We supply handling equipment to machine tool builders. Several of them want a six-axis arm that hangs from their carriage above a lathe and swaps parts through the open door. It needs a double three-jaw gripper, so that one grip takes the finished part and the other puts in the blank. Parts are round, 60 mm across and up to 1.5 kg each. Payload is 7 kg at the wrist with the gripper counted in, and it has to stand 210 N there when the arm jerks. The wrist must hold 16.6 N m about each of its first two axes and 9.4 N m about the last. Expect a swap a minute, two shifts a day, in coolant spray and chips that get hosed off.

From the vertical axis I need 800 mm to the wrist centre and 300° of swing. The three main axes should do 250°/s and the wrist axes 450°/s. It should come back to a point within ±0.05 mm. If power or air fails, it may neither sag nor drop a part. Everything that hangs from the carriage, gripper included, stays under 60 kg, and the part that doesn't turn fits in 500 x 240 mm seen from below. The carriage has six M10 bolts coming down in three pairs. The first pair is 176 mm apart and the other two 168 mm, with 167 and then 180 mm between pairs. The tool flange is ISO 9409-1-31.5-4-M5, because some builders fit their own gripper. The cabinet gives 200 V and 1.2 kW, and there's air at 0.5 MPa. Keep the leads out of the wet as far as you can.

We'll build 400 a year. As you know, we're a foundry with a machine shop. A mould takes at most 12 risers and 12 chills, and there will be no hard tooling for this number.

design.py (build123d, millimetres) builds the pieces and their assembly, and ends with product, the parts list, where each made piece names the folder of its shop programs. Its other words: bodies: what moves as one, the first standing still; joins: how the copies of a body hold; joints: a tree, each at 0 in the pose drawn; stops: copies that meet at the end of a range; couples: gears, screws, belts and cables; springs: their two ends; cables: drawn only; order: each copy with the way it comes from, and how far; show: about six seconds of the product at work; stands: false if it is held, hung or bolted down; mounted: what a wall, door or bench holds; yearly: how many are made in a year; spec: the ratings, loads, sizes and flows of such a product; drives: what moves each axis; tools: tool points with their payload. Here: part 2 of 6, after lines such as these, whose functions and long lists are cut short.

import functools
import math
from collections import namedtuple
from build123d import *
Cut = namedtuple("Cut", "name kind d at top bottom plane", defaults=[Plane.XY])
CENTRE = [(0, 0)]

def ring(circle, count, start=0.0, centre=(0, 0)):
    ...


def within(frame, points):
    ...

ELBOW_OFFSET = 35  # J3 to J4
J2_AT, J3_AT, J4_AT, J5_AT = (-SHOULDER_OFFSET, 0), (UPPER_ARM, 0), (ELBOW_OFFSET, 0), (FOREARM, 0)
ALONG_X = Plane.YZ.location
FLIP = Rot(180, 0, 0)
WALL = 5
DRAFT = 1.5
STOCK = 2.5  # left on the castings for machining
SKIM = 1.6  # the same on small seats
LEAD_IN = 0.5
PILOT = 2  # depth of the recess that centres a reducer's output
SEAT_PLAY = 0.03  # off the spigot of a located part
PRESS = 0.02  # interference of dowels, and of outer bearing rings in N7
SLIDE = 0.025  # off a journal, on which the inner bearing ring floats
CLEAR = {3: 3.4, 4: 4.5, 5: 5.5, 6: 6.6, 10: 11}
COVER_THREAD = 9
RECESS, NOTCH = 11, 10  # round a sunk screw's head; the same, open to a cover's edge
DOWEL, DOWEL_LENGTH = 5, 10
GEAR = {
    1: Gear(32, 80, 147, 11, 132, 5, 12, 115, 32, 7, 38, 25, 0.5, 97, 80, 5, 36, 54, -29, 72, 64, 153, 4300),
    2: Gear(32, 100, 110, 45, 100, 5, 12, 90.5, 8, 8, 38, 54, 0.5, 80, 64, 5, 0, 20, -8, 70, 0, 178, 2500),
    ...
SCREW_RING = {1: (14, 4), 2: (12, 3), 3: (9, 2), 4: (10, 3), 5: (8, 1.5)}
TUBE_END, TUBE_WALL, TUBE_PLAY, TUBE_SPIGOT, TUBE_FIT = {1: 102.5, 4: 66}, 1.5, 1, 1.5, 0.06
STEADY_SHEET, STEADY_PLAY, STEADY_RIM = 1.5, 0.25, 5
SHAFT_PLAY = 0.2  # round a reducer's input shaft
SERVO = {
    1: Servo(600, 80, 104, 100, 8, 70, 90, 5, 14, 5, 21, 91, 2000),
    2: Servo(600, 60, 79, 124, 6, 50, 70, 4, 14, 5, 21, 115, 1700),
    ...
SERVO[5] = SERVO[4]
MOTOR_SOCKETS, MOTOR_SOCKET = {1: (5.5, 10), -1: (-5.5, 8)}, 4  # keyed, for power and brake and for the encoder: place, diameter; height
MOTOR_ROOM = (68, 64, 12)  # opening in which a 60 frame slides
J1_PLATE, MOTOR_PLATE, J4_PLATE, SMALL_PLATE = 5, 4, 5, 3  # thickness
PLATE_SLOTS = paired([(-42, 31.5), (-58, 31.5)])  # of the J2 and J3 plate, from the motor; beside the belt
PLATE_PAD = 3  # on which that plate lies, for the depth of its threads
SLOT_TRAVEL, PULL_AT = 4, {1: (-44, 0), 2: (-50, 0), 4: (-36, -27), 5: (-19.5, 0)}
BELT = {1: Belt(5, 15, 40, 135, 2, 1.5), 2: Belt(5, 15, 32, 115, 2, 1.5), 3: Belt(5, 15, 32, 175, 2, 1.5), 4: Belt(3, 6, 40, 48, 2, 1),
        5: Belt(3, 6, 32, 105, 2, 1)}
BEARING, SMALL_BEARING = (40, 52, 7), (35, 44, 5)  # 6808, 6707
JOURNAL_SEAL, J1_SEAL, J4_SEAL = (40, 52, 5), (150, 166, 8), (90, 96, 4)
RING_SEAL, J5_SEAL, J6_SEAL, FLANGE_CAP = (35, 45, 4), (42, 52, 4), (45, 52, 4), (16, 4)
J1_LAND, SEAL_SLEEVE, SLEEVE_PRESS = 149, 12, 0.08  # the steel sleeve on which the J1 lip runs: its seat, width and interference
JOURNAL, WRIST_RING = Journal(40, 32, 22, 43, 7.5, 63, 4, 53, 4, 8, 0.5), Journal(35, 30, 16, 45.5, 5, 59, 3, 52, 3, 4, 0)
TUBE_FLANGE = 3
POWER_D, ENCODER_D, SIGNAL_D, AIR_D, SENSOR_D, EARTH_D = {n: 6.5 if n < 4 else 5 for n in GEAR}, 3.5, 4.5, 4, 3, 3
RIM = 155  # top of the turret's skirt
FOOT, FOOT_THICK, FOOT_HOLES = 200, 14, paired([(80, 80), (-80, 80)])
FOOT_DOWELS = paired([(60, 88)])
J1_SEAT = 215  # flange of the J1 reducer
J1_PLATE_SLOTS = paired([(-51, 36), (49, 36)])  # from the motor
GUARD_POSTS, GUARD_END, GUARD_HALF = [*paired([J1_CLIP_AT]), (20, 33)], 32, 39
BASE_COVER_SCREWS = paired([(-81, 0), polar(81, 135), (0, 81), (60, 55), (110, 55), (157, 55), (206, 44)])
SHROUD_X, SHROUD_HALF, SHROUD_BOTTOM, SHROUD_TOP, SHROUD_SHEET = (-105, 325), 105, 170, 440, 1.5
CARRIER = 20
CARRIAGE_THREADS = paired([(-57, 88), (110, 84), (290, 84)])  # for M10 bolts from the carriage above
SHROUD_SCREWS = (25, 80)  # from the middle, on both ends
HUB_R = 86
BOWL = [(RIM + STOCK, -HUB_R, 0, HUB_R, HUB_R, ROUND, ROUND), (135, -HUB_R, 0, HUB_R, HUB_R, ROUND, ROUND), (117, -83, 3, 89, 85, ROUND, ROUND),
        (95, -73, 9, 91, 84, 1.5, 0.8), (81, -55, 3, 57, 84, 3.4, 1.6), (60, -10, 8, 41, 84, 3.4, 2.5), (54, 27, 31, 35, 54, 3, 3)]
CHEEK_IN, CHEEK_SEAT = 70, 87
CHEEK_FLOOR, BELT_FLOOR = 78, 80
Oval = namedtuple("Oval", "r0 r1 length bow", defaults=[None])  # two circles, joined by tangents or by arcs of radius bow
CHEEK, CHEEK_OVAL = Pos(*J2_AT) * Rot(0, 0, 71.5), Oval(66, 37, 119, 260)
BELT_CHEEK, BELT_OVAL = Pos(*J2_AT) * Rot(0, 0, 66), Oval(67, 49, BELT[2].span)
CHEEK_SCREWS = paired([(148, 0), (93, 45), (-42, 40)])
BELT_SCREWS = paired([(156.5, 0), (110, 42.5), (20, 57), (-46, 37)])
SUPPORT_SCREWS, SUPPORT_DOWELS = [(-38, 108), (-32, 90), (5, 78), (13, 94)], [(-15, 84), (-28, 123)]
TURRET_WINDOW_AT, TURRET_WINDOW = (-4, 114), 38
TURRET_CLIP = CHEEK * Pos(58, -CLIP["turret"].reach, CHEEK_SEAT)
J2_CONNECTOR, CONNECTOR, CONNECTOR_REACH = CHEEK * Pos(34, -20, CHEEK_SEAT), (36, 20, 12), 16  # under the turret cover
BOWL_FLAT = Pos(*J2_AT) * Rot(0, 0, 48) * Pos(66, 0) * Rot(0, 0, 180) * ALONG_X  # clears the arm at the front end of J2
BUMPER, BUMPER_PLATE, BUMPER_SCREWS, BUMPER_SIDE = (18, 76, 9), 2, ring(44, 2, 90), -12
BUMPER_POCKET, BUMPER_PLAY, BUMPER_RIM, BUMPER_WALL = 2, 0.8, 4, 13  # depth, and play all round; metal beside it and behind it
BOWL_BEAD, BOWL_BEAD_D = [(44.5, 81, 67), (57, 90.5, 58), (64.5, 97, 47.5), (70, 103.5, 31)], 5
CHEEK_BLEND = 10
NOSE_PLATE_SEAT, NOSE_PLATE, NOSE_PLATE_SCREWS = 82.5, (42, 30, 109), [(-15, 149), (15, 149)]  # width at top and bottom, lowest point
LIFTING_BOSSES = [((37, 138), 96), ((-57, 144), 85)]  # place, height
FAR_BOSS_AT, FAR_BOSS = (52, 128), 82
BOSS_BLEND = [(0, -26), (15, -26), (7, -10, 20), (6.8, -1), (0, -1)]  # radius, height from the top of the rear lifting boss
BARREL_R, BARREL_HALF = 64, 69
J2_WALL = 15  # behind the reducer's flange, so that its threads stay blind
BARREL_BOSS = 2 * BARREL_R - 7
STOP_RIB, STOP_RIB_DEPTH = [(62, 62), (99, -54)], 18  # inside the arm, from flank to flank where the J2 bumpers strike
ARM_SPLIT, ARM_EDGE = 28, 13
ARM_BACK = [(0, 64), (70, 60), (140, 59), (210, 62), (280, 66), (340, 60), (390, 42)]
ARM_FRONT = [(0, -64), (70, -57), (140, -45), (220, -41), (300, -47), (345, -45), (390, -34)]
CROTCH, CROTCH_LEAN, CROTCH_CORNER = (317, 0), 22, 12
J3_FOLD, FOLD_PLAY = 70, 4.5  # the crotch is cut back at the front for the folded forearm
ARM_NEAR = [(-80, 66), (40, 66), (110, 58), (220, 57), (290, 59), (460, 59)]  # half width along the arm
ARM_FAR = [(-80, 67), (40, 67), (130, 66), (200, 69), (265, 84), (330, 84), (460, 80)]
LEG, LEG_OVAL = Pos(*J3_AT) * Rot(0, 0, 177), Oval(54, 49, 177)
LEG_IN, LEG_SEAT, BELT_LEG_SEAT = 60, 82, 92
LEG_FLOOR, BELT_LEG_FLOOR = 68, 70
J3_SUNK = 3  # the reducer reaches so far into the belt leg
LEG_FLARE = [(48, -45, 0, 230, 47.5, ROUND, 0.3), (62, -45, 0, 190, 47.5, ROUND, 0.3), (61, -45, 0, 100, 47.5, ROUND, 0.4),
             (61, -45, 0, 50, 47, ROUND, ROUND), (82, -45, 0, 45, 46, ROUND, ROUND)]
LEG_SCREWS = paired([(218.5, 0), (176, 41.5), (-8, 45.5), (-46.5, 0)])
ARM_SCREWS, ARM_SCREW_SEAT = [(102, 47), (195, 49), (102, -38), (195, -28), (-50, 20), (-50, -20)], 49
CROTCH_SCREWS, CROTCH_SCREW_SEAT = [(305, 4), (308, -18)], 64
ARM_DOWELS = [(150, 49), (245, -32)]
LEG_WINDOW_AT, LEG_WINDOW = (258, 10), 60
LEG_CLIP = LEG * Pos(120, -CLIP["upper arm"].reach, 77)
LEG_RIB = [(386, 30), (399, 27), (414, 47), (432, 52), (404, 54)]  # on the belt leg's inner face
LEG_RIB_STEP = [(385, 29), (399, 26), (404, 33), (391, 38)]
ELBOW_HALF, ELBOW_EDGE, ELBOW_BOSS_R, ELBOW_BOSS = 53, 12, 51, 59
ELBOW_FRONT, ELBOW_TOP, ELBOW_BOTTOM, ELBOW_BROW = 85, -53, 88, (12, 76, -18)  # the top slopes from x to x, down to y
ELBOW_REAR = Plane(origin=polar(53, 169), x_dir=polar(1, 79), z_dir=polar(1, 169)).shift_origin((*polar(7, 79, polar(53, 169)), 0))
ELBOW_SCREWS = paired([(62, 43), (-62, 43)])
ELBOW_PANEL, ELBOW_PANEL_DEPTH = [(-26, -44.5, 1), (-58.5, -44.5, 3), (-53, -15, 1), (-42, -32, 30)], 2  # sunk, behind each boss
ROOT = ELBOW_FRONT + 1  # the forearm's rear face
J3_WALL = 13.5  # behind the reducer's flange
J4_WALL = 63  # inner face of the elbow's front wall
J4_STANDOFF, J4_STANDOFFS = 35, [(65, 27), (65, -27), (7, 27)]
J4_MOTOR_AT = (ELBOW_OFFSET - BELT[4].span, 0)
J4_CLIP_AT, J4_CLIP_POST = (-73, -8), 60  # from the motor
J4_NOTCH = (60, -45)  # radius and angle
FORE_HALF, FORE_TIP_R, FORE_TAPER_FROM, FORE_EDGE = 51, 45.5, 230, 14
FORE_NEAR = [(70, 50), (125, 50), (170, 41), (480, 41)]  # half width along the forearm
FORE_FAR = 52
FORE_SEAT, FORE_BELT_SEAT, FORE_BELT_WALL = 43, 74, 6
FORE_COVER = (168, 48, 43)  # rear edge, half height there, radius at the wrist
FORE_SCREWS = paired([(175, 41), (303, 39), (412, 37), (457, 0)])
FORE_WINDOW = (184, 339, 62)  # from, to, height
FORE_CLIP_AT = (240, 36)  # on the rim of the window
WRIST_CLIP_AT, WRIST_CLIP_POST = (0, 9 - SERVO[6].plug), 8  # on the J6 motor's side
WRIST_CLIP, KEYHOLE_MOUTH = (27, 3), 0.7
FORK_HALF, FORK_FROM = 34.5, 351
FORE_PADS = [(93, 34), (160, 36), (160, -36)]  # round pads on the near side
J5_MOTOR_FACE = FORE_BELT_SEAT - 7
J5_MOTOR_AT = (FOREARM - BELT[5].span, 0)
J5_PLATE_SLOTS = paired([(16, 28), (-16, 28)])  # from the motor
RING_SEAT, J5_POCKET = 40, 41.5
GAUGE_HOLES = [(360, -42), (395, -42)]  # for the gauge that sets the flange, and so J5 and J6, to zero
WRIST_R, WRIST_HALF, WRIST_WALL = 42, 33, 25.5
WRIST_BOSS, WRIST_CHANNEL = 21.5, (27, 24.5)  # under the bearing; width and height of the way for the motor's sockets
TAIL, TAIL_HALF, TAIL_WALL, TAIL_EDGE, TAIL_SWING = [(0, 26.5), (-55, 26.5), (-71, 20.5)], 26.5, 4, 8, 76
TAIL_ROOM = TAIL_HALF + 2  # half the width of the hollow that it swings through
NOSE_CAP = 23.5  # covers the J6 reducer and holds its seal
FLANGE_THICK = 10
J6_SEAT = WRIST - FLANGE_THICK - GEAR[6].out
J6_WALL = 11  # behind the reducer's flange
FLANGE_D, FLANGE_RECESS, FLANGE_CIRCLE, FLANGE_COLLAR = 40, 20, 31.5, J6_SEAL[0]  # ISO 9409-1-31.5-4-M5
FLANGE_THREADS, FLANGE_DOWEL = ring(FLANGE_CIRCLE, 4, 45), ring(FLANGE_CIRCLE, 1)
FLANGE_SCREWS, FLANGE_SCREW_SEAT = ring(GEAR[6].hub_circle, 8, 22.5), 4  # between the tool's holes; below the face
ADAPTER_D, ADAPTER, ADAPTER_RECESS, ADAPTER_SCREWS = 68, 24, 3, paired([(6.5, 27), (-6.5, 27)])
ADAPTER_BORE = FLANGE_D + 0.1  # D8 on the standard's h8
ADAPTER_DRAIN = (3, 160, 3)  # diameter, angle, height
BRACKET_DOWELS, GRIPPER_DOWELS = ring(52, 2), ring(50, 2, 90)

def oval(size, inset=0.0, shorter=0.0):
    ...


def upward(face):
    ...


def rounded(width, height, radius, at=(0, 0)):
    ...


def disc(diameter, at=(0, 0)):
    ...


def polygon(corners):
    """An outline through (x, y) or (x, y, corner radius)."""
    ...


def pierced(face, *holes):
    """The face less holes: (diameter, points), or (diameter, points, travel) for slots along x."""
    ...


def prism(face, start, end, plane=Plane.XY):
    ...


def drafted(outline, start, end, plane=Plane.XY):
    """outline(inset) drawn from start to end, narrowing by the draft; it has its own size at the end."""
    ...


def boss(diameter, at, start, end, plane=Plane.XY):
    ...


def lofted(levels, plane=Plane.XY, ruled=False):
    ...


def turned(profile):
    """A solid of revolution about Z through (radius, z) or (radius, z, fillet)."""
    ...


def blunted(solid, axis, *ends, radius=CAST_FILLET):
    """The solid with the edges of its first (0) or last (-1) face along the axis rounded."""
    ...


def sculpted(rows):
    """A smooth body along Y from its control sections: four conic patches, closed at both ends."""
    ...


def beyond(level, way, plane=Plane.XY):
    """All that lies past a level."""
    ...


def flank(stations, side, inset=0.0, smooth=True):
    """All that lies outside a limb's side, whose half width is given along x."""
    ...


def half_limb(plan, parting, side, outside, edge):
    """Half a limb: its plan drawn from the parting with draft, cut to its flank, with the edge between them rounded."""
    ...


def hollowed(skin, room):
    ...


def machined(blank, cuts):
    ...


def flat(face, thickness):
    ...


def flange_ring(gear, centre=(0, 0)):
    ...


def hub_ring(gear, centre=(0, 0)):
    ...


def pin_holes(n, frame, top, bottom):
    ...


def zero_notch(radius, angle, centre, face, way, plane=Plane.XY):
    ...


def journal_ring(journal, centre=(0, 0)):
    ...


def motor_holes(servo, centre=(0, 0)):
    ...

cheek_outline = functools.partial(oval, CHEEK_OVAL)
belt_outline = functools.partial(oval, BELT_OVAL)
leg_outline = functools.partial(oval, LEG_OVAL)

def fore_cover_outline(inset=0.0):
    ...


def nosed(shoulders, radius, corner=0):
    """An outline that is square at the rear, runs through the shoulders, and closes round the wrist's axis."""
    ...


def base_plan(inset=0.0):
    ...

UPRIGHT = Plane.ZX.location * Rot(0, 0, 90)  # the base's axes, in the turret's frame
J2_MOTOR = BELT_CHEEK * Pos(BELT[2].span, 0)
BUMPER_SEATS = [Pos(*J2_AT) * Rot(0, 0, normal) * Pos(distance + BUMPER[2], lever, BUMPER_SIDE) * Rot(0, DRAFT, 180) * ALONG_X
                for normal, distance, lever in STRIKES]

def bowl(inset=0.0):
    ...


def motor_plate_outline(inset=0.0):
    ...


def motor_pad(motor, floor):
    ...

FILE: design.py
def motor_plate_cuts(motor, top, floor):
    seat = -floor - PLATE_PAD
    return [Cut("motor plate seat", "pocket", 0, lambda: motor * motor_plate_outline(-SLOT_TRAVEL / 2 - 0.5), -top, seat),
            Cut("motor plate threads", "blind", 4, within(motor, PLATE_SLOTS), seat, seat + 8.5)]


def bumper_outline(grow=0.0):
    return rounded(BUMPER[0] + 2 * grow, BUMPER[1] + 2 * grow, 3 + grow)


def bumper_pad():
    rim = BUMPER_PLAY + BUMPER_RIM
    return blunted(lofted([(-BUMPER_WALL, bumper_outline(rim + 1)), (BUMPER_POCKET, bumper_outline(rim))], ruled=True), Axis.Z, 0, -1, radius=2)


def bowl_bead():
    line = Edge.make_spline([Vector(at) for at in BOWL_BEAD])
    return Solid.sweep(Plane(line @ 0, z_dir=line % 0) * disc(BOWL_BEAD_D), line)


def turret_skin():
    with BuildPart() as skin:
        add(bowl())
        add(beyond(CHEEK_IN + STOCK, 1), mode=Mode.SUBTRACT)
        add(BELT_CHEEK * drafted(belt_outline, -CHEEK_IN - 0.5, -CHEEK_SEAT - STOCK))
        seam = skin.edges().filter_by(GeomType.BSPLINE).filter_by_position(Axis.Z, -CHEEK_IN - 0.6, -CHEEK_IN - 0.4)
        fillet(seam.filter_by_position(Axis.Y, BOWL[-1][0], 100), CHEEK_BLEND)
        add(BOWL_FLAT * prism(Face.make_rect(400, 2 * BARREL_HALF), 0, 20), mode=Mode.SUBTRACT)
        add(BUMPER_SEATS[0] * bumper_pad())
        add([seat * prism(bumper_outline(BUMPER_PLAY), 0, BUMPER[2]) for seat in BUMPER_SEATS], mode=Mode.SUBTRACT)
        add(bowl_bead())
        add(boss(14, FAR_BOSS_AT, -50, -FAR_BOSS))
        add(boss(100, J2_AT, -CHEEK_IN - 1, -CHEEK_IN + STOCK))
        land = J1_SEAL[0] / 2
        add(UPRIGHT * turned([(0, RIM), (land + STOCK, RIM), (land + STOCK, RIM + 11), (land - 2, RIM + 20), (land - 2, J1_SEAT + STOCK),
                              (0, J1_SEAT + STOCK)]))
    return skin.part


def cheek_pocket(outline, screws, floor, top):
    """The room under a cover, with a boss for each of its screws."""
    with BuildPart() as pocket:
        add(blunted(drafted(lambda inset: outline(WALL + 0.5 + inset), top, floor), Axis.Z, 0 if top > 0 else -1))
        add([boss(11, at, floor - math.copysign(1, top), top + math.copysign(1, top)) for at in screws], mode=Mode.SUBTRACT)
    return pocket.part


def foot_of(clip):
    return tuple(clip.position)[:2]


def turret_room():
    bore = GEAR[1].body / 2 - STOCK
    with BuildPart() as room:
        add(bowl(WALL + 1))
        add(prism(Pos(-14, 100) * Face.make_rect(172, 200), -CHEEK_IN + 2, CHEEK_IN - 12), mode=Mode.INTERSECT)
        add(BOWL_FLAT * beyond(-WALL - 1, 1), mode=Mode.SUBTRACT)
        add([seat * bumper_pad() for seat in BUMPER_SEATS], mode=Mode.SUBTRACT)
        add(UPRIGHT * turned([(0, RIM - 16), (56, RIM - 16), (56, RIM - 6), (67, RIM + 8, WALL), (67, J1_SEAT - 22, WALL), (bore, J1_SEAT - 14),
                              (bore, J1_SEAT + 9), (0, J1_SEAT + 9)]))
        add(prism(Pos(*TURRET_WINDOW_AT) * rounded(TURRET_WINDOW, TURRET_WINDOW + 12, 15, (0, 6)), 40, CHEEK_IN + 9))
        add(BELT_CHEEK * cheek_pocket(belt_outline, BELT_SCREWS, -BELT_FLOOR - SKIM, -CHEEK_SEAT - 9))
        add(motor_pad(J2_MOTOR, BELT_FLOOR), mode=Mode.SUBTRACT)
        add(prism(J2_MOTOR * rounded(*MOTOR_ROOM), -CHEEK_SEAT, CHEEK_IN - 13))
        add(prism(disc(40, J2_AT), -CHEEK_SEAT, -CHEEK_IN + 9))
    return room.part


TURRET_CUTS = [
    Cut("J1 flange seat", "face", 0, None, J1_SEAT + STOCK, J1_SEAT, Plane.ZX),
    Cut("seal land", "land", J1_LAND, CENTRE, RIM + 20, RIM, Plane.ZX),
    Cut("J1 bore", "seat", GEAR[1].body, CENTRE, J1_SEAT, J1_SEAT - 18, Plane.ZX),
    Cut("J1 flange threads", "blind", 5, flange_ring(GEAR[1]), J1_SEAT, J1_SEAT - 11, Plane.ZX),
    Cut("support face", "pocket", 0, lambda: rounded(140, 110, 10, (0, RIM - 55)), CHEEK_IN + STOCK + 1, CHEEK_IN),
    Cut("support threads", "tap", 6, SUPPORT_SCREWS, CHEEK_IN, CHEEK_IN - 13),
    Cut("support dowels", "ream", DOWEL - PRESS, SUPPORT_DOWELS, CHEEK_IN, CHEEK_IN - DOWEL_LENGTH / 2),
    Cut("J2 boss", "spot", 104, [J2_AT], -CHEEK_IN + STOCK + 1, -CHEEK_IN),
    Cut("J2 pilot", "seat", GEAR[2].hub, [J2_AT], -CHEEK_IN, -CHEEK_IN - PILOT),
    Cut("gasket face", "face", 0, None, -CHEEK_SEAT - STOCK, -CHEEK_SEAT),
    Cut("J2 screw seat", "spot", 78, [J2_AT], -CHEEK_SEAT, -BELT_FLOOR),
    *motor_plate_cuts(J2_MOTOR, CHEEK_SEAT, BELT_FLOOR),
    Cut("J2 output screws", "drill", CLEAR[5], hub_ring(GEAR[2], J2_AT), -BELT_FLOOR, -CHEEK_IN),
    pin_holes(2, Pos(*J2_AT) * FLIP, -BELT_FLOOR, -CHEEK_IN),
    Cut("cover threads", "blind", 4, within(BELT_CHEEK, BELT_SCREWS), -CHEEK_SEAT, -CHEEK_SEAT + COVER_THREAD),
    Cut("lifting thread", "blind", 6, [FAR_BOSS_AT], -FAR_BOSS, 10 - FAR_BOSS),
    Cut("nose plate seat", "face", 0, None, HUB_R + 1, NOSE_PLATE_SEAT, Plane.YZ),
    Cut("nose plate threads", "blind", 3, [(z, y) for y, z in NOSE_PLATE_SCREWS], NOSE_PLATE_SEAT, NOSE_PLATE_SEAT - 7, Plane.YZ),
]
TURRET_SIDE_HOLES = [Cut("bumper threads", "blind", 4, BUMPER_SCREWS, 0, -8.5, Plane(seat)) for seat in BUMPER_SEATS]


def make_turret():
    return machined(hollowed(turret_skin(), turret_room()), TURRET_CUTS + TURRET_SIDE_HOLES)


def turret_support_skin():
    with BuildPart() as skin:
        add(bowl())
        add(Pos(0, RIM + 1, CHEEK_IN) * Rot(DRAFT, 0, 0) * beyond(0, 1, Plane.ZX), mode=Mode.SUBTRACT)
        add(CHEEK * drafted(cheek_outline, CHEEK_IN - STOCK - 1, CHEEK_SEAT + STOCK))
        add(lofted([(CHEEK_IN - STOCK - 1, polygon([(52, 112, 4), (-20, 112, 4), (-20, 40, 4), (21, 40, 4)])),
                    (CHEEK_SEAT - 6, polygon([(24, 110, 4), (-18, 110, 4), (-18, 44, 4), (18, 44, 4)]))]))
        for at, height in LIFTING_BOSSES:
            add(boss(14, at, CHEEK_IN - STOCK - 1, height))
        add(Pos(*LIFTING_BOSSES[0][0], LIFTING_BOSSES[0][1]) * turned(BOSS_BLEND))
        add(Pos(*LIFTING_BOSSES[1][0]) * Rot(0, 0, -20) * drafted(functools.partial(oval, Oval(6, 10, 22)), CHEEK_IN - STOCK - 1, CHEEK_FLOOR))
        add(beyond(CHEEK_IN - STOCK, -1), mode=Mode.SUBTRACT)
    return skin.part


def turret_support_room():
    with BuildPart() as room:
        add(CHEEK * cheek_pocket(cheek_outline, CHEEK_SCREWS, CHEEK_FLOOR + SKIM, CHEEK_SEAT + 14))
        add([boss(d, at, CHEEK_SEAT, CHEEK_IN - 9) for d, at in ((TURRET_WINDOW, TURRET_WINDOW_AT), (JOURNAL.spigot - 2 * STOCK, J2_AT))])
        add([boss(11, foot_of(seat), CHEEK_FLOOR, CHEEK_SEAT + 15) for seat in (TURRET_CLIP, J2_CONNECTOR)], mode=Mode.SUBTRACT)
    return room.part


def journal_cuts(journal, at, floor, inner, stock=0):
    return [Cut("journal bore", "seat", journal.spigot + 2 * journal.play - stock, [at], floor, inner - 1),
            Cut("journal threads", "tap", journal.screw, journal_ring(journal, at), floor, inner - 1.5)]


TURRET_SUPPORT_CUTS = [
    Cut("joint face", "face", 0, None, CHEEK_IN - STOCK, CHEEK_IN),
    Cut("top edge", "pocket", 0, lambda: rounded(140, 20, 9.5, (0, RIM + 9)), CHEEK_IN, HUB_R + 0.5),
    zero_notch(59, 180, J2_AT, CHEEK_IN, 1),
    Cut("dowel holes", "ream", DOWEL, SUPPORT_DOWELS, CHEEK_IN, CHEEK_IN + 5.5),
    Cut("screw holes", "drill", CLEAR[6], SUPPORT_SCREWS, CHEEK_IN, CHEEK_FLOOR + 2),
    Cut("gasket face", "pocket", 0, lambda: CHEEK * cheek_outline(-1), CHEEK_SEAT + STOCK + 1, CHEEK_SEAT),
    Cut("journal seat", "spot", JOURNAL.flange + 2, [J2_AT], CHEEK_FLOOR + SKIM + 1, CHEEK_FLOOR),
    Cut("screw seats", "spot", 12, SUPPORT_SCREWS, CHEEK_FLOOR + SKIM + 1, CHEEK_FLOOR),
    *journal_cuts(JOURNAL, J2_AT, CHEEK_FLOOR, CHEEK_IN),
    Cut("cover threads", "blind", 4, within(CHEEK, CHEEK_SCREWS), CHEEK_SEAT, CHEEK_SEAT - COVER_THREAD),
    Cut("clip and connector threads", "blind", 4, [foot_of(TURRET_CLIP), foot_of(J2_CONNECTOR)], CHEEK_SEAT, CHEEK_SEAT - COVER_THREAD),
    *[Cut("lifting thread", "blind", 6, [at], height, height - 10) for at, height in LIFTING_BOSSES],
]


def make_turret_support():
    return machined(hollowed(turret_support_skin(), turret_support_room()), TURRET_SUPPORT_CUTS)


# ================================================================ upper arm

J3_MOTOR = LEG * Pos(BELT[3].span, 0)
J2_SEAT = CHEEK_IN + PILOT - GEAR[2].out  # flange of the J2 reducer, from the middle
J3_SEAT = LEG_IN + J3_SUNK + PILOT - GEAR[3].out
J3_FLOOR = BELT_LEG_FLOOR + J3_SUNK  # under the ring of the output screws
FOLD_FACE = Pos(*J3_AT) * Rot(0, 0, -J3_FOLD) * Pos(ELBOW_OFFSET - FORE_HALF - FOLD_PLAY, 0)


def arm_plan(inset=0.0):
    back, front = [(x, y - inset) for x, y in ARM_BACK], [(x, y + inset) for x, y in ARM_FRONT]
    with BuildSketch() as outline:
        with BuildLine():
            ThreePointArc(back[0], (inset - BARREL_R, 0), front[0])
            Spline(*front, (back[-1][0] + 25 - inset, 4), *back[::-1], tangents=[(1, 0), (-1, 0)])
        make_face()
    return upward(outline.face())


def fork_gap(grow=0.0):
    """The room between the legs, in which the elbow turns."""
    section = rounded(300 + 2 * grow, 2 * (LEG_IN + 0.5 + grow), CROTCH_CORNER + grow, (150, 0))
    gap = prism(section, -200, 200, Plane.XZ)
    return [Pos(*CROTCH) * Rot(0, 0, CROTCH_LEAN) * gap, FOLD_FACE * gap]


def arm_trunk(side, inset=0.0, past=STOCK):
    return half_limb(lambda more: arm_plan(inset + more), ARM_SPLIT - side * past, side,
                     flank(ARM_NEAR if side > 0 else ARM_FAR, side, inset), ARM_EDGE - inset)


def arm_columns(start, end, places=ARM_SCREWS + ARM_DOWELS + CROTCH_SCREWS):
    """Bosses along the wall for the screws and dowels that join the two halves."""
    columns = []
    for x, y in places:
        outward = 180 if x < 0 else 0 if x > 290 else math.copysign(90, y)
        columns.append(prism(Pos(x, y) * Rot(0, 0, outward) * rounded(26, 12, 5.9, (7, 0)), start, end))
    return columns


def upper_arm_skin():
    with BuildPart() as skin:
        add(arm_trunk(-1))
        add(boss(BARREL_BOSS, (0, 0), -ARM_SPLIT - 20, -BARREL_HALF - STOCK))
        add(LEG * drafted(leg_outline, -LEG_IN + 1, -BELT_LEG_SEAT - STOCK))
        add(fork_gap(), mode=Mode.SUBTRACT)
        add(boss(84, J3_AT, -LEG_IN - 1, -LEG_IN + STOCK))
        add([prism(polygon([(x, y, 1.5) for x, y in rib]), -LEG_IN - 1, high - LEG_IN) for rib, high in ((LEG_RIB, 4), (LEG_RIB_STEP, 5))])
        add(prism(disc(2 * ELBOW_BOSS_R + 4, J3_AT), -LEG_IN + STOCK, 0), mode=Mode.SUBTRACT)
    return skin.part


def stop_rib():
    start, end = map(Vector, STOP_RIB)
    span, low = (end - start).length, -BARREL_HALF
    with BuildSketch() as web:
        add(rounded(span + 10, 2 * BARREL_HALF, 1))
        add(rounded(span - 2 * (STOP_RIB_DEPTH + 2 * WALL), 200, 20, (0, low + WALL + STOP_RIB_DEPTH + 100)), mode=Mode.SUBTRACT)
    return prism(web.face(), -3, 3, Plane((start + end) / 2, x_dir=end - start, z_dir=(end - start).cross(Vector(0, 0, 1))))


def upper_arm_room():
    with BuildPart() as room:
        add(arm_trunk(-1, WALL, 9))
        add(beyond(-LEG_IN - 4, -1), mode=Mode.SUBTRACT)
        add(fork_gap(WALL), mode=Mode.SUBTRACT)
        add([prism(disc(BARREL_BOSS), -J2_SEAT + J2_WALL, -BARREL_HALF - 9), stop_rib()], mode=Mode.SUBTRACT)
        add([prism(disc(11, at), -BELT_LEG_FLOOR, -LEG_IN) for at in within(J3_MOTOR, PLATE_SLOTS)], mode=Mode.SUBTRACT)
        add(arm_columns(ARM_SPLIT - 18, ARM_SPLIT + 10), mode=Mode.SUBTRACT)
        # The barrel's two columns run on to the reducer's wall, which feeds them as they freeze
        add(arm_columns(J2_WALL - J2_SEAT, ARM_SPLIT, ARM_SCREWS[4:]), mode=Mode.SUBTRACT)
        add(prism(disc(GEAR[2].body - 2 * STOCK), -J2_SEAT - 3, -J2_SEAT + J2_WALL + 1))
        add(prism(disc(GEAR[2].flange - 2 * STOCK), -J2_SEAT - STOCK, -BELT_LEG_SEAT - 9))
        add(LEG * cheek_pocket(leg_outline, LEG_SCREWS, -BELT_LEG_FLOOR - SKIM, -BELT_LEG_SEAT - 9))
        add([motor_pad(J3_MOTOR, BELT_LEG_FLOOR), boss(68, J3_AT, -BELT_LEG_FLOOR, -J3_FLOOR - SKIM)], mode=Mode.SUBTRACT)
        add(prism(J3_MOTOR * rounded(*MOTOR_ROOM), -BELT_LEG_SEAT, -LEG_IN + 10))
        add(prism(disc(36, J3_AT), -BELT_LEG_SEAT, -LEG_IN + 9))
    return room.part


UPPER_ARM_CUTS = [
    Cut("joint face", "face", 0, None, ARM_SPLIT + STOCK, ARM_SPLIT),
    Cut("joint threads", "blind", 5, ARM_SCREWS + CROTCH_SCREWS, ARM_SPLIT, ARM_SPLIT - 11),
    Cut("joint dowels", "ream", DOWEL - PRESS, ARM_DOWELS, ARM_SPLIT, ARM_SPLIT - DOWEL_LENGTH / 2),
    Cut("J3 boss", "spot", 2 * ELBOW_BOSS_R + 3, [J3_AT], -LEG_IN + STOCK + 1, -LEG_IN),
    Cut("J3 recess", "spot", GEAR[3].body + 1, [J3_AT], -LEG_IN, -LEG_IN - J3_SUNK),
    Cut("J3 pilot", "seat", GEAR[3].hub, [J3_AT], -LEG_IN - J3_SUNK, -LEG_IN - J3_SUNK - PILOT),
    Cut("gasket face", "face", 0, None, -BELT_LEG_SEAT - STOCK, -BELT_LEG_SEAT),
    Cut("barrel rim", "spot", 2 * BARREL_R + 6, CENTRE, -BARREL_HALF - STOCK - 1, -BARREL_HALF),
    Cut("J2 flange seat", "spot", GEAR[2].flange + 1, CENTRE, -BARREL_HALF, -J2_SEAT),
    Cut("J2 bore", "seat", GEAR[2].body, CENTRE, -J2_SEAT, -J2_SEAT + J2_WALL + 1),
    Cut("J3 screw seat", "spot", 70, [J3_AT], -J3_FLOOR - SKIM - 1, -J3_FLOOR),
    *motor_plate_cuts(J3_MOTOR, BELT_LEG_SEAT, BELT_LEG_FLOOR),
    Cut("J3 output screws", "drill", CLEAR[4], hub_ring(GEAR[3], J3_AT), -J3_FLOOR, -LEG_IN - J3_SUNK),
    pin_holes(3, Pos(*J3_AT) * FLIP, -J3_FLOOR, -LEG_IN - J3_SUNK),
    Cut("cover threads", "blind", 4, within(LEG, LEG_SCREWS), -BELT_LEG_SEAT, -BELT_LEG_SEAT + COVER_THREAD),
]
UPPER_ARM_DEEP_HOLES = [Cut("J2 flange threads", "blind", 5, flange_ring(GEAR[2]), -J2_SEAT, -J2_SEAT + 11.2)]


def make_upper_arm():
    return machined(hollowed(upper_arm_skin(), upper_arm_room()), UPPER_ARM_CUTS + UPPER_ARM_DEEP_HOLES)


def arm_support_skin():
    with BuildPart() as skin:
        add(arm_trunk(1))
        add(boss(BARREL_BOSS, (0, 0), ARM_SPLIT + 20, BARREL_HALF + STOCK))
        add(J3_MOTOR * Rot(90, 0, 0) * sculpted(LEG_FLARE))
        add(LEG * drafted(leg_outline, LEG_IN - 12, LEG_SEAT + STOCK))
        add(fork_gap(), mode=Mode.SUBTRACT)
    return skin.part

def arm_support_room():
    with BuildPart() as room:
        add(arm_trunk(1, WALL, 9))
        add(fork_gap(WALL), mode=Mode.SUBTRACT)
        add(prism(disc(BEARING[1] + 14), BARREL_HALF - 16, BARREL_HALF), mode=Mode.SUBTRACT)
        add(prism(disc(LEG_WINDOW, LEG_WINDOW_AT), ARM_SPLIT + 10, LEG_SEAT))
        add(arm_columns(ARM_SPLIT - 10, LEG_FLOOR), mode=Mode.SUBTRACT)
        add([prism(disc(RECESS + 8, at), ARM_SCREW_SEAT - 6, LEG_FLOOR) for at in ARM_SCREWS], mode=Mode.SUBTRACT)
        add(prism(disc(BEARING[1] - 2 * STOCK), ARM_SPLIT, LEG_SEAT + 9))
        add(LEG * cheek_pocket(leg_outline, LEG_SCREWS, LEG_FLOOR + SKIM, LEG_SEAT + 9))
        add(boss(11, foot_of(LEG_CLIP), LEG_FLOOR, LEG_CLIP.position.Z + SKIM), mode=Mode.SUBTRACT)
    return room.part


ARM_SUPPORT_CUTS = [
    Cut("joint face", "face", 0, None, ARM_SPLIT - STOCK, ARM_SPLIT),
    Cut("dowel holes", "ream", DOWEL, ARM_DOWELS, ARM_SPLIT, ARM_SPLIT + 5.5),
    Cut("screw holes", "drill", CLEAR[5], ARM_SCREWS, ARM_SPLIT, ARM_SCREW_SEAT + 1),
    Cut("crotch screw holes", "drill", CLEAR[5], CROTCH_SCREWS, ARM_SPLIT, CROTCH_SCREW_SEAT + 1),
    zero_notch(46, -90, J3_AT, LEG_IN, 1),
    Cut("gasket face", "face", 0, None, LEG_SEAT + STOCK, LEG_SEAT),
    Cut("barrel face", "spot", 2 * BARREL_R, CENTRE, BARREL_HALF + STOCK + 1, BARREL_HALF),
    zero_notch(56, -90, (0, 0), BARREL_HALF, -1),
    Cut("bearing seat", "seat", BEARING[1] - PRESS, CENTRE, BARREL_HALF, CHEEK_FLOOR - JOURNAL.length),
    Cut("screw recesses", "spot", RECESS, ARM_SCREWS, BARREL_HALF + 1, ARM_SCREW_SEAT),
    Cut("crotch screw recesses", "spot", RECESS, CROTCH_SCREWS, LEG_FLOOR + SKIM + 1, CROTCH_SCREW_SEAT),
    Cut("journal seat", "spot", JOURNAL.flange + 2, [J3_AT], LEG_FLOOR + SKIM + 1, LEG_FLOOR),
    *journal_cuts(JOURNAL, J3_AT, LEG_FLOOR, LEG_IN),
    Cut("clip seat", "spot", 15, [foot_of(LEG_CLIP)], LEG_CLIP.position.Z + 2, LEG_CLIP.position.Z),
    Cut("clip thread", "blind", 4, [foot_of(LEG_CLIP)], LEG_CLIP.position.Z, LEG_CLIP.position.Z - COVER_THREAD),
    Cut("cover threads", "blind", 4, within(LEG, LEG_SCREWS), LEG_SEAT, LEG_SEAT - COVER_THREAD),
]


def make_arm_support():
    return machined(hollowed(arm_support_skin(), arm_support_room()), ARM_SUPPORT_CUTS)


# ================================================================ elbow

def elbow_plan(inset=0.0):
    start, end, brow = ELBOW_BROW
    return polygon([(-110, ELBOW_TOP + inset, 20), (start - inset / 4, ELBOW_TOP + inset, 50 - inset), (end - inset / 4, brow + inset, 16 + inset),
                    (130, brow + inset, 20), (130, ELBOW_BOTTOM - inset, 20), (-110, ELBOW_BOTTOM - inset, 20)])


def elbow_body(inset=0.0):
    with BuildPart() as body:
        add(half_limb(lambda more: elbow_plan(inset + more), 0, 1, beyond(ELBOW_HALF - inset, 1), ELBOW_EDGE - inset))
        mirror(about=Plane.XY)
    return body.part


def elbow_skin():
    with BuildPart() as skin:
        add(elbow_body())
        add([prism(polygon(ELBOW_PANEL), side * (ELBOW_HALF - ELBOW_PANEL_DEPTH), side * ELBOW_BOSS) for side in (1, -1)], mode=Mode.SUBTRACT)
        add([boss(2 * ELBOW_BOSS_R, (0, 0), side * 30, side * (ELBOW_BOSS + STOCK)) for side in (1, -1)])
        add(beyond(ELBOW_FRONT + STOCK, 1, Plane.YZ), mode=Mode.SUBTRACT)
        add(beyond(STOCK, 1, ELBOW_REAR), mode=Mode.SUBTRACT)
    return skin.part


def elbow_room():
    output = ROOT - GEAR[4].out
    with BuildPart() as room:
        add(elbow_body(WALL))
        add(beyond(J4_WALL - SKIM, 1, Plane.YZ), mode=Mode.SUBTRACT)
        ring_bed = pierced(disc(GEAR[4].hub_circle + 16, J4_AT), (SCREW_RING[4][0], hub_ring(GEAR[4], J4_AT)))  # a boss under each screw
        add(prism(ring_bed, J4_WALL - SKIM, J4_WALL + 1, Plane.YZ))
        add(beyond(9, 1, ELBOW_REAR), mode=Mode.SUBTRACT)
        add(prism(disc(2 * ELBOW_BOSS_R), -J3_SEAT + J3_WALL, -ELBOW_BOSS), mode=Mode.SUBTRACT)
        add(prism(disc(BEARING[1] + 14), ELBOW_BOSS - 16, ELBOW_BOSS), mode=Mode.SUBTRACT)
        add([prism(rounded(24, 24, 6, (x + math.copysign(6, x), y + math.copysign(6, y))), -15, 10, ELBOW_REAR) for x, y in ELBOW_SCREWS],
            mode=Mode.SUBTRACT)
        add(prism(disc(GEAR[3].body - 2 * STOCK), -J3_SEAT - 3, -J3_SEAT + J3_WALL + 1))
        add(prism(disc(GEAR[3].flange - 2 * STOCK), -J3_SEAT - STOCK, -ELBOW_BOSS - 9))
        add(prism(disc(BEARING[1] - 2 * STOCK), 0, ELBOW_BOSS + 9))
        add(prism(disc(GEAR[4].shaft + 5, J4_AT), J4_WALL - 3, ELBOW_FRONT, Plane.YZ))
        add(prism(disc(J4_SEAL[1] - 8, J4_AT), output + PILOT + 1.5, ELBOW_FRONT + 9, Plane.YZ))
    return room.part


ELBOW_CUTS = [
    Cut("belt side", "face", 0, None, -ELBOW_BOSS - STOCK, -ELBOW_BOSS),
    Cut("J3 flange seat", "spot", GEAR[3].flange + 1, CENTRE, -ELBOW_BOSS, -J3_SEAT),
    Cut("J3 bore", "seat", GEAR[3].body, CENTRE, -J3_SEAT, -J3_SEAT + GEAR[3].depth + 1),
    Cut("J3 flange threads", "blind", 3, flange_ring(GEAR[3]), -J3_SEAT, -J3_SEAT + 9),
    Cut("harness side", "face", 0, None, ELBOW_BOSS + STOCK, ELBOW_BOSS),
    zero_notch(46, 0, (0, 0), ELBOW_BOSS, -1),
    Cut("bearing seat", "seat", BEARING[1] - PRESS, CENTRE, ELBOW_BOSS, LEG_FLOOR - JOURNAL.length),
    Cut("front face", "face", 0, None, ELBOW_FRONT + STOCK, ELBOW_FRONT, Plane.YZ),
    zero_notch(*J4_NOTCH, J4_AT, ELBOW_FRONT, -1, Plane.YZ),
    Cut("J4 flange room", "spot", GEAR[4].flange + 2, [J4_AT], ELBOW_FRONT, ROOT - GEAR[4].out + PILOT, Plane.YZ),
    Cut("seal seat", "seat", J4_SEAL[1], [J4_AT], ELBOW_FRONT, ELBOW_FRONT - J4_SEAL[2] - 1, Plane.YZ),
    Cut("J4 pilot", "seat", GEAR[4].hub, [J4_AT], ROOT - GEAR[4].out + PILOT, ROOT - GEAR[4].out, Plane.YZ),
    Cut("J4 output screws", "drill", CLEAR[3], hub_ring(GEAR[4], J4_AT), ROOT - GEAR[4].out, J4_WALL - 2, Plane.YZ),
    Cut("standoff threads", "tap", 6, J4_STANDOFFS, ROOT - GEAR[4].out + PILOT, J4_WALL - 3, Plane.YZ),
    Cut("gasket face", "face", 0, None, STOCK, 0, ELBOW_REAR),
    Cut("cover threads", "blind", 4, ELBOW_SCREWS, 0, -COVER_THREAD, ELBOW_REAR),
    Cut("J4 screw ring seats", "pad", 12, hub_ring(GEAR[4], J4_AT), J4_WALL - 2.5, J4_WALL, Plane.YZ),
    Cut("standoff seats", "pad", 15, J4_STANDOFFS, J4_WALL - 2.5, J4_WALL, Plane.YZ),
]


def make_elbow_housing():
    return machined(hollowed(elbow_skin(), elbow_room()), ELBOW_CUTS)


# ================================================================ forearm and wrist

J5_SEAT = WRIST_HALF - PILOT + GEAR[5].out - GEAR[5].thick  # where the J5 reducer's flange bears
J5_PLATE_SCREWS = within(Pos(*J5_MOTOR_AT), J5_PLATE_SLOTS)


def forearm_body(inset=0.0):
    def plan(more):
        return nosed([(ROOT - 50, FORE_HALF - inset - more), (FORE_TAPER_FROM, FORE_HALF - inset - more)], FORE_TIP_R - inset - more)

    with BuildPart() as body:
        add(half_limb(plan, 0, 1, flank([(0, FORE_NEAR[0][1]), *FORE_NEAR[1:]], 1, inset, smooth=False), FORE_EDGE - inset))
        add(half_limb(plan, 0, -1, beyond(inset - FORE_FAR, -1), FORE_EDGE - inset))
    return body.part


def forearm_skin():
    with BuildPart() as skin:
        add(forearm_body())
        add(beyond(ROOT - STOCK, -1, Plane.YZ), mode=Mode.SUBTRACT)
        add(drafted(fore_cover_outline, 24, FORE_SEAT + STOCK))
        add(drafted(fore_cover_outline, -36, -FORE_BELT_SEAT - STOCK))
        add([boss(11, (x, y), 36, FORE_NEAR[0][1] + 1 if x < FORE_NEAR[1][0] else FORE_SEAT + 3) for x, y in FORE_PADS])
        add(prism(rounded(200, 2 * FORK_HALF, 8, (FORK_FROM + 100, 0)), -100, 100, Plane.XZ), mode=Mode.SUBTRACT)
        add(prism(disc(2 * TAIL_SWING, J5_AT), -TAIL_ROOM, TAIL_ROOM), mode=Mode.SUBTRACT)
    return skin.part


def forearm_room():
    start, end, height = FORE_WINDOW
    with BuildPart() as room:
        add(forearm_body(WALL))
        add(blunted(prism(fore_cover_outline(WALL), -30, FORE_BELT_WALL - FORE_BELT_SEAT), Axis.Z, 0))
        add(prism(disc(2 * (TAIL_SWING + TAIL_WALL), J5_AT), -TAIL_ROOM - TAIL_WALL, TAIL_ROOM + TAIL_WALL), mode=Mode.SUBTRACT)
        add(beyond(ROOT + 10, -1, Plane.YZ), mode=Mode.SUBTRACT)
        add(beyond(FORK_FROM - WALL, 1, Plane.YZ), mode=Mode.SUBTRACT)
        for x, y in FORE_SCREWS[:4]:
            lug = rounded(12, 24, 5.9, (x, y + math.copysign(6, y)))
            add([prism(lug, FORE_SEAT - 14, FORE_SEAT + 9), prism(lug, -FORE_BELT_SEAT + 14, -FORE_BELT_SEAT)], mode=Mode.SUBTRACT)
        add(prism(rounded(70, 100, 5, J5_MOTOR_AT), -J5_MOTOR_FACE + 6, -FORE_BELT_SEAT), mode=Mode.SUBTRACT)
        add(prism(disc(GEAR[4].body - 2 * STOCK), ROOT - 9, ROOT + 11, Plane.YZ))
        add(prism(rounded(end - start, height, 10, ((start + end) / 2, 0)), 0, FORE_SEAT + 14))
        add(prism(rounded(94, height, 10, (start + 47, 0)), 0, -FORE_BELT_SEAT - 9))
        add(prism(rounded(46, 44, 8, J5_MOTOR_AT), 0, -FORE_BELT_SEAT - 9))
        add(prism(rounded(48, 70, 10, (FORK_FROM + 25, 0)), -J5_POCKET, -FORE_BELT_SEAT - 9))
        add(prism(disc(GEAR[5].flange + 0.5, J5_AT), -J5_POCKET, -J5_SEAT - SKIM), mode=Mode.SUBTRACT)
        add(prism(disc(GEAR[5].flange - 4, J5_AT), -J5_SEAT - SKIM, -FORE_BELT_SEAT - 9))
        add(prism(disc(GEAR[5].body - 2 * STOCK, J5_AT), -FORK_HALF + 5, -FORE_BELT_SEAT - 9))
        add(prism(disc(WRIST_RING.d - 2 * STOCK, J5_AT), FORK_HALF - 5, FORE_SEAT + 14))
    return room.part


FOREARM_CUTS = [
    Cut("harness side gasket face", "pocket", 0, lambda: rounded(320, 120, 10, (FORE_COVER[0] - 1 + 160, 0)), FORE_SEAT + STOCK + 1, FORE_SEAT),
    Cut("wrist ring seat", "spot", WRIST_RING.flange + 1, [J5_AT], FORE_SEAT, RING_SEAT),
    *journal_cuts(WRIST_RING, J5_AT, RING_SEAT, FORK_HALF, stock=0.3),
    Cut("harness side cover threads", "blind", 4, FORE_SCREWS, FORE_SEAT, FORE_SEAT - COVER_THREAD - 1),
    Cut("clip thread", "tap", 4, [FORE_CLIP_AT], FORE_SEAT, FORE_SEAT - COVER_THREAD),
    Cut("belt side gasket face", "face", 0, None, -FORE_BELT_SEAT - STOCK, -FORE_BELT_SEAT),
    Cut("J5 flange seat", "spot", GEAR[5].flange + 1, [J5_AT], -FORE_BELT_SEAT, -J5_SEAT),
    Cut("J5 bore", "seat", GEAR[5].body, [J5_AT], -J5_SEAT, -FORK_HALF + 1),
    Cut("journal bore, in line", "bore", WRIST_RING.spigot, [J5_AT], FORK_HALF - 1, RING_SEAT + 0.5),
    Cut("J5 flange threads", "blind", 3, flange_ring(GEAR[5], J5_AT), -J5_SEAT, -J5_SEAT + 7.8),
    Cut("motor plate seat", "pocket", 0, lambda: rounded(50 + SLOT_TRAVEL, 70, 9.5, J5_MOTOR_AT), -FORE_BELT_SEAT, -J5_MOTOR_FACE),
    Cut("motor plate threads", "tap", 3, J5_PLATE_SCREWS, -J5_MOTOR_FACE, -J5_MOTOR_FACE + 7),
    Cut("belt side cover threads", "blind", 4, FORE_SCREWS, -FORE_BELT_SEAT, -FORE_BELT_SEAT + COVER_THREAD),
    Cut("root face", "face", 0, None, ROOT - STOCK, ROOT, Plane.YZ),
    Cut("J4 bore", "seat", GEAR[4].body, CENTRE, ROOT, ROOT + 11, Plane.YZ),
    Cut("J4 flange threads", "blind", 3, flange_ring(GEAR[4]), ROOT, ROOT + 6.5, Plane.YZ),
    zero_notch(*J4_NOTCH, (0, 0), ROOT, 1, Plane.YZ),
]
FOREARM_SIDE_HOLES = [Cut("gauge holes", "pin", DOWEL, GAUGE_HOLES, -FORE_TIP_R - 2, 7 - FORE_TIP_R, Plane.XZ)]


def make_forearm():
    return machined(hollowed(forearm_skin(), forearm_room()), FOREARM_CUTS + FOREARM_SIDE_HOLES)


def wrist_tail(inset=0.0):
    def plan(more):
        (root, half), (knee, _), (end, tip) = TAIL
        side = [(root, half - inset - more), (knee + (inset + more) / 5, half - inset - more, 30 - inset),
                (end + inset + more, tip - 0.7 * (inset + more), 12 - inset)]
        return polygon([*side, *[(x, -y, *radius) for x, y, *radius in side[::-1]]])

    with BuildPart() as tail:
        add(half_limb(plan, 0, 1, beyond(TAIL_HALF - inset, 1), TAIL_EDGE - inset))
        mirror(about=Plane.XY)
    return tail.part


def wrist_skin():
    side = WRIST_HALF + STOCK
    with BuildPart() as skin:
        half = [(WRIST_R - 0.4, 14), (WRIST_R - 3, 18), (WRIST_R - 3.3, side - 8), (WRIST_R - 6, side), (0, side)]
        add(turned([*[(r, -z) for r, z in half[::-1]], (WRIST_R, 0), *half]).rotate(Axis.Z, 180))
        add(prism(disc(GEAR[6].flange - 0.4), 0, J6_SEAT + STOCK, Plane.YZ))
        add(beyond(J6_SEAT + STOCK, 1, Plane.YZ), mode=Mode.SUBTRACT)
        add(wrist_tail())
    return skin.part


def wrist_room():
    width, height = WRIST_CHANNEL
    with BuildPart() as room:
        add(blunted(prism(disc(2 * WRIST_R - 13), 2 - WRIST_WALL, WRIST_BOSS), Axis.Z, 0, -1))
        add(beyond(J6_SEAT - J6_WALL, 1, Plane.YZ), mode=Mode.SUBTRACT)
        add(prism(disc(GEAR[6].body + 3), 0, J6_SEAT - J6_WALL, Plane.YZ))
        add(prism(disc(GEAR[6].body - 4), 0, J6_SEAT + 9, Plane.YZ))
        add(prism(disc(RING_SEAL[1] + 13), WRIST_BOSS, WRIST_HALF), mode=Mode.SUBTRACT)
        add(prism(rounded(width, height, 3, (0, height / 2)), 0, J6_SEAT - J6_WALL, Plane.YZ))
        add(wrist_tail(TAIL_WALL))
        add(prism(disc(SMALL_BEARING[1] - 4), 0, WRIST_HALF + 9))
        add(prism(disc(44), -WRIST_HALF, 2 - WRIST_WALL), mode=Mode.SUBTRACT)
    return room.part


WRIST_CUTS = [
    Cut("reducer side", "face", 0, None, -WRIST_HALF - STOCK, -WRIST_HALF),
    Cut("J5 pilot", "seat", GEAR[5].hub, CENTRE, -WRIST_HALF, -WRIST_HALF + PILOT),
    Cut("J5 output screws", "drill", CLEAR[3], hub_ring(GEAR[5]), -WRIST_HALF + PILOT, -WRIST_WALL + 1),
    Cut("bearing side", "face", 0, None, WRIST_HALF + STOCK, WRIST_HALF),
    Cut("seal seat", "seat", RING_SEAL[1], CENTRE, WRIST_HALF, WRIST_HALF - RING_SEAL[2]),
    Cut("bearing seat", "seat", SMALL_BEARING[1] - PRESS, CENTRE, WRIST_HALF, RING_SEAT - WRIST_RING.length),
    Cut("J5 screw ring seat", "spot", 39, CENTRE, -WRIST_WALL + 3, -WRIST_WALL),
    Cut("nose", "face", 0, None, J6_SEAT + STOCK, J6_SEAT, Plane.YZ),
    Cut("J6 bore", "seat", GEAR[6].body, CENTRE, J6_SEAT, J6_SEAT - J6_WALL - 1, Plane.YZ),
    Cut("J6 flange threads", "blind", 3, flange_ring(GEAR[6]), J6_SEAT, J6_SEAT - 7.5, Plane.YZ),
]


def make_wrist_body():
    return machined(hollowed(wrist_skin(), wrist_room()), WRIST_CUTS)


# ================================================================ turned pieces

def journal_profile(j, grinding=0.0):
    bore, r, spigot, rim = j.bore / 2, (j.d - SLIDE) / 2 + grinding, (j.spigot - SEAT_PLAY) / 2, j.flange / 2
    corner = LEAD_IN - 0.1  # left under the flange, against quench cracks
    return [(bore + 1, -j.length), (r - grinding - LEAD_IN, -j.length), (r, 3 * (LEAD_IN + grinding) - j.length), (r, -j.spigot_length),
            (spigot - LEAD_IN, -j.spigot_length), (spigot, LEAD_IN - j.spigot_length), (spigot, -corner), (spigot + corner, 0),
            (rim, 0), (rim, j.thick - LEAD_IN), (rim - LEAD_IN, j.thick), (bore + 2, j.thick), (bore, j.thick - 2), (bore, 1 - j.length)]


def journal_holes(j):
    return [Cut("screw holes", "drill", max(CLEAR[j.screw], j.screw + 2 * j.play), journal_ring(j), j.thick, -0.5),
            Cut("jacking threads", "tap", j.screw, ring(j.circle, 2), j.thick, -0.5)]


def make_journal():
    return machined(turned(journal_profile(JOURNAL)), journal_holes(JOURNAL))


def make_wrist_ring():
    return machined(turned(journal_profile(WRIST_RING)), journal_holes(WRIST_RING))


def back_ring(gear):
    return ring(gear.back_circle, 4, 45)


def tube_profile(n):
    """Lines the spinning bore of a hollow reducer."""
    r, rim, length = GEAR[n].bore / 2 - TUBE_PLAY, GEAR[n].back_circle / 2 + 4, GEAR[n].depth + TUBE_END[n]
    eye, spigot = r - TUBE_WALL, GEAR[n].shaft / 2 + SHAFT_PLAY - TUBE_FIT / 2
    return [(eye, -length), (r - LEAD_IN, -length), (r, LEAD_IN - length), (r, -TUBE_SPIGOT), (spigot - 0.3, -TUBE_SPIGOT),
            (spigot, 0.3 - TUBE_SPIGOT), (spigot, 0), (rim, 0), (rim, TUBE_FLANGE), (eye + 1, TUBE_FLANGE), (eye, TUBE_FLANGE - 1)]


def tube_holes(gear):
    return [Cut("screw holes", "drill", CLEAR[3], back_ring(gear), TUBE_FLANGE, -0.5)]


def make_j1_cable_tube():
    return machined(turned(tube_profile(1)), tube_holes(GEAR[1]))


def make_j4_cable_tube():
    return machined(turned(tube_profile(4)), tube_holes(GEAR[4]))


def nose_cap_profile():
    eye, rim = J6_SEAL[1] / 2, GEAR[6].flange / 2
    return [(eye + LEAD_IN, 0), (rim, 0), (rim, NOSE_CAP - LEAD_IN), (rim - LEAD_IN, NOSE_CAP), (eye + LEAD_IN, NOSE_CAP),
            (eye, NOSE_CAP - LEAD_IN), (eye, LEAD_IN)]


NOSE_CAP_CUTS = [Cut("screw holes", "drill", CLEAR[3], flange_ring(GEAR[6]), NOSE_CAP, -0.5)]


def make_nose_cap():
    return machined(turned(nose_cap_profile()), NOSE_CAP_CUTS)


def flange_profile():
    back, hub, collar, r, recess = -FLANGE_THICK - PILOT, GEAR[6].hub / 2, FLANGE_COLLAR / 2, (FLANGE_D - SEAT_PLAY) / 2, FLANGE_RECESS / 2
    eye, step = FLANGE_CAP[0] / 2, FLANGE_CAP[1] - FLANGE_THICK
    return [(eye, -FLANGE_THICK), (hub, -FLANGE_THICK), (hub, back + 0.3), (hub + 0.3, back), (collar - LEAD_IN, back), (collar, back + LEAD_IN),
            (collar, step), (r, step), (r, -LEAD_IN), (r - LEAD_IN, 0), (recess + LEAD_IN, 0), (recess, -LEAD_IN), (recess, step),
            (eye + LEAD_IN, step), (eye, step - LEAD_IN)]


FLANGE_CUTS = [Cut("screw holes", "drill", CLEAR[3], FLANGE_SCREWS, 0, -FLANGE_THICK - 0.5),
               Cut("screw recesses", "spot", 5.8, FLANGE_SCREWS, 0, -FLANGE_SCREW_SEAT),
               pin_holes(6, Pos(), 0, -FLANGE_THICK - 0.5),
               Cut("tool threads", "tap", 5, FLANGE_THREADS, 0, -FLANGE_THICK - 0.5),
               Cut("tool dowel", "ream", DOWEL, FLANGE_DOWEL, 0, -5.5)]


def make_tool_flange():
    return machined(turned(flange_profile()), FLANGE_CUTS)


ADAPTER_TOP = ADAPTER - ADAPTER_RECESS


def adapter_profile():
    r, recess = ADAPTER_D / 2, ADAPTER_BORE / 2
    return [(8, 0), (recess, 0), (recess, LEAD_IN - ADAPTER_RECESS), (recess + LEAD_IN, -ADAPTER_RECESS), (r - 1, -ADAPTER_RECESS),
            (r, 1 - ADAPTER_RECESS),
            (r, ADAPTER_TOP - 1), (r - 1, ADAPTER_TOP), (9, ADAPTER_TOP), (8, ADAPTER_TOP - 1)]


ADAPTER_CUTS = [Cut("screw holes", "drill", CLEAR[5], FLANGE_THREADS, ADAPTER_TOP, -0.5),
                Cut("screw recesses", "spot", 10, FLANGE_THREADS, ADAPTER_TOP, 8),
                Cut("bracket threads", "blind", 6, ADAPTER_SCREWS, ADAPTER_TOP, ADAPTER_TOP - 14),
                Cut("bracket dowels", "ream", DOWEL - PRESS, BRACKET_DOWELS, ADAPTER_TOP, ADAPTER_TOP - DOWEL_LENGTH / 2),
                Cut("dowel hole", "ream", DOWEL - PRESS, FLANGE_DOWEL, 0, DOWEL_LENGTH / 2)]
ADAPTER_SIDE_HOLES = [Cut("drain", "drill", ADAPTER_DRAIN[0], [(0, ADAPTER_DRAIN[2])], ADAPTER_D / 2, 7, Plane(Rot(0, 0, ADAPTER_DRAIN[1]) * ALONG_X))]


def make_tool_adapter():
    return machined(turned(adapter_profile()), ADAPTER_CUTS + ADAPTER_SIDE_HOLES)


# ================================================================ flat pieces

def motor_threads(n, thickness):
    return [Cut("motor and eye screw threads", "tap", SERVO[n].screw, [*motor_holes(SERVO[n]), PULL_AT[n]], thickness, 0)]


def j1_plate_outline():
    with BuildSketch() as outline:
        RectangleRounded(124, 88, 10)
        add(rounded(30, 54, 6, (59, 0)), mode=Mode.SUBTRACT)  # the cables pass here
    return pierced(outline.face(), (SERVO[1].pilot + 0.3, CENTRE), (CLEAR[5], J1_PLATE_SLOTS, SLOT_TRAVEL))


def arm_plate_outline():
    return pierced(motor_plate_outline(), (SERVO[2].pilot + 0.3, CENTRE), (CLEAR[4], PLATE_SLOTS, SLOT_TRAVEL))


J4_PLATE_SLOTS = [(J4_MOTOR_AT[0] - y, -z) for y, z in J4_STANDOFFS]


def j4_plate_outline():
    """Open at one side, so that it comes off the harness."""
    right, left = 19 - BELT[4].span, -19 - BELT[4].span
    outline = polygon([(22, 21, 4), (right, 21, 2), (right, -19, 18), (left, -19, 18), (left, 36, 4), (-89, 36, 6), (-89, -36, 6), (-10, -36, 6),
                       (22, -21, 4)])
    return pierced(outline, (SERVO[4].pilot + 0.3, CENTRE), (CLEAR[6], J4_PLATE_SLOTS, SLOT_TRAVEL))


def j5_plate_outline():
    return pierced(rounded(48, 67, 8), (SERVO[5].pilot + 0.3, CENTRE), (CLEAR[3], J5_PLATE_SLOTS, SLOT_TRAVEL))


J1_PLATE_CUTS = [*motor_threads(1, J1_PLATE), Cut("guard post threads", "tap", 4, GUARD_POSTS, J1_PLATE, 0)]
J4_PLATE_CUTS = [*motor_threads(4, J4_PLATE), Cut("clip post thread", "tap", 4, [J4_CLIP_AT], J4_PLATE, 0)]


def make_j1_motor_plate():
    return machined(flat(j1_plate_outline(), J1_PLATE), J1_PLATE_CUTS)


def make_arm_motor_plate():
    return machined(flat(arm_plate_outline(), MOTOR_PLATE), motor_threads(2, MOTOR_PLATE))


def make_j4_motor_plate():
    return machined(flat(j4_plate_outline(), J4_PLATE), J4_PLATE_CUTS)


def make_j5_motor_plate():
    return machined(flat(j5_plate_outline(), SMALL_PLATE), motor_threads(5, SMALL_PLATE))


def screw_ring_outline(n):
    g, width = GEAR[n], SCREW_RING[n][0]
    return pierced(disc(g.hub_circle + width), (g.hub_circle - width, CENTRE), (CLEAR[g.hub_screw], hub_ring(g)))


def make_j1_screw_ring():
    return flat(screw_ring_outline(1), SCREW_RING[1][1])


def make_j2_screw_ring():
    return flat(screw_ring_outline(2), SCREW_RING[2][1])


def make_j3_screw_ring():
    return flat(screw_ring_outline(3), SCREW_RING[3][1])


def make_j4_screw_ring():
    return flat(screw_ring_outline(4), SCREW_RING[4][1])


def make_j5_screw_ring():
    return flat(screw_ring_outline(5), SCREW_RING[5][1])


def steady_bore(n):
    return GEAR[n].bore - 2 * TUBE_PLAY + 2 * STEADY_PLAY


def guard_outline():
    """Its slots let it stay on the tube wherever the motor's plate is set."""
    tube = (-BELT[1].span, 0)
    with BuildSketch() as outline:
        add(Pos(*tube) * oval(Oval(steady_bore(1) / 2 + STEADY_RIM, GUARD_END - 3, BELT[1].span - GUARD_END - 8)))
        RectangleRounded(2 * GUARD_END, 2 * GUARD_HALF, 8)
    return pierced(outline.face(), (steady_bore(1), [tube]), (CLEAR[4], GUARD_POSTS, SLOT_TRAVEL))


def make_harness_guard():
    return flat(guard_outline(), STEADY_SHEET)


def steady_outline():
    """A strap across the J4 tube, under two screws of the motor's plate."""
    start, end = map(Vector, J4_STANDOFFS[1:])
    with BuildSketch() as outline:
        SlotCenterPoint((start + end) / 2, end, 12)
        add(disc(steady_bore(4) + 2 * STEADY_RIM, J4_AT))
    return pierced(outline.face(), (steady_bore(4), [J4_AT]), (CLEAR[6], J4_STANDOFFS[1:]))


def make_tube_steady():
    return flat(steady_outline(), STEADY_SHEET)


def wrist_clip_outline():
    with BuildSketch() as outline:
        Circle(WRIST_CLIP[0] / 2)
        for (y, _), d in zip(MOTOR_SOCKETS.values(), (POWER_D[6], ENCODER_D)):
            with Locations(Pos(0, y) * Rot(0, 0, math.copysign(90, y))):
                Circle(d / 2, mode=Mode.SUBTRACT)
                Rectangle(WRIST_CLIP[0], KEYHOLE_MOUTH * d, align=(Align.MIN, Align.CENTER), mode=Mode.SUBTRACT)
    return pierced(outline.face(), (CLEAR[3], [(-WRIST_CLIP_AT[1] - SERVO[6].plug, 0)]))


def make_wrist_clip():
    return flat(wrist_clip_outline(), WRIST_CLIP[1])


def carrier_outline():
    start, end = SHROUD_X[0] + SHROUD_SHEET, SHROUD_X[1] - SHROUD_SHEET
    with BuildSketch() as outline:
        add(rounded(end - start, FOOT + 2, 3, ((start + end) / 2, 0)))
        add(base_plan(-1), mode=Mode.SUBTRACT)  # the base cover, belt and J1 motor come out upward
        add(rounded(110, 130, 8, (245, 0)), mode=Mode.SUBTRACT)  # for the cables to the cabinet
    return outline.face()


CARRIER_CUTS = [Cut("base threads", "tap", 10, FOOT_HOLES, CARRIER, 0),
                Cut("carriage threads", "tap", 10, CARRIAGE_THREADS, CARRIER, 0),
                Cut("dowel holes", "ream", DOWEL, FOOT_DOWELS, 0, CARRIER),
                *[Cut("shroud threads", "blind", 5, [(side * y, CARRIER / 2) for y in SHROUD_SCREWS for side in (1, -1)], x + way * SHROUD_SHEET,
                      x + way * 12, Plane.YZ) for x, way in zip(SHROUD_X, (1, -1))]]


def make_carrier_plate():
    return machined(flat(carrier_outline(), CARRIER), CARRIER_CUTS)


def base_cover_outline():
    return pierced(base_plan(0.5), (CLEAR[4], BASE_COVER_SCREWS))
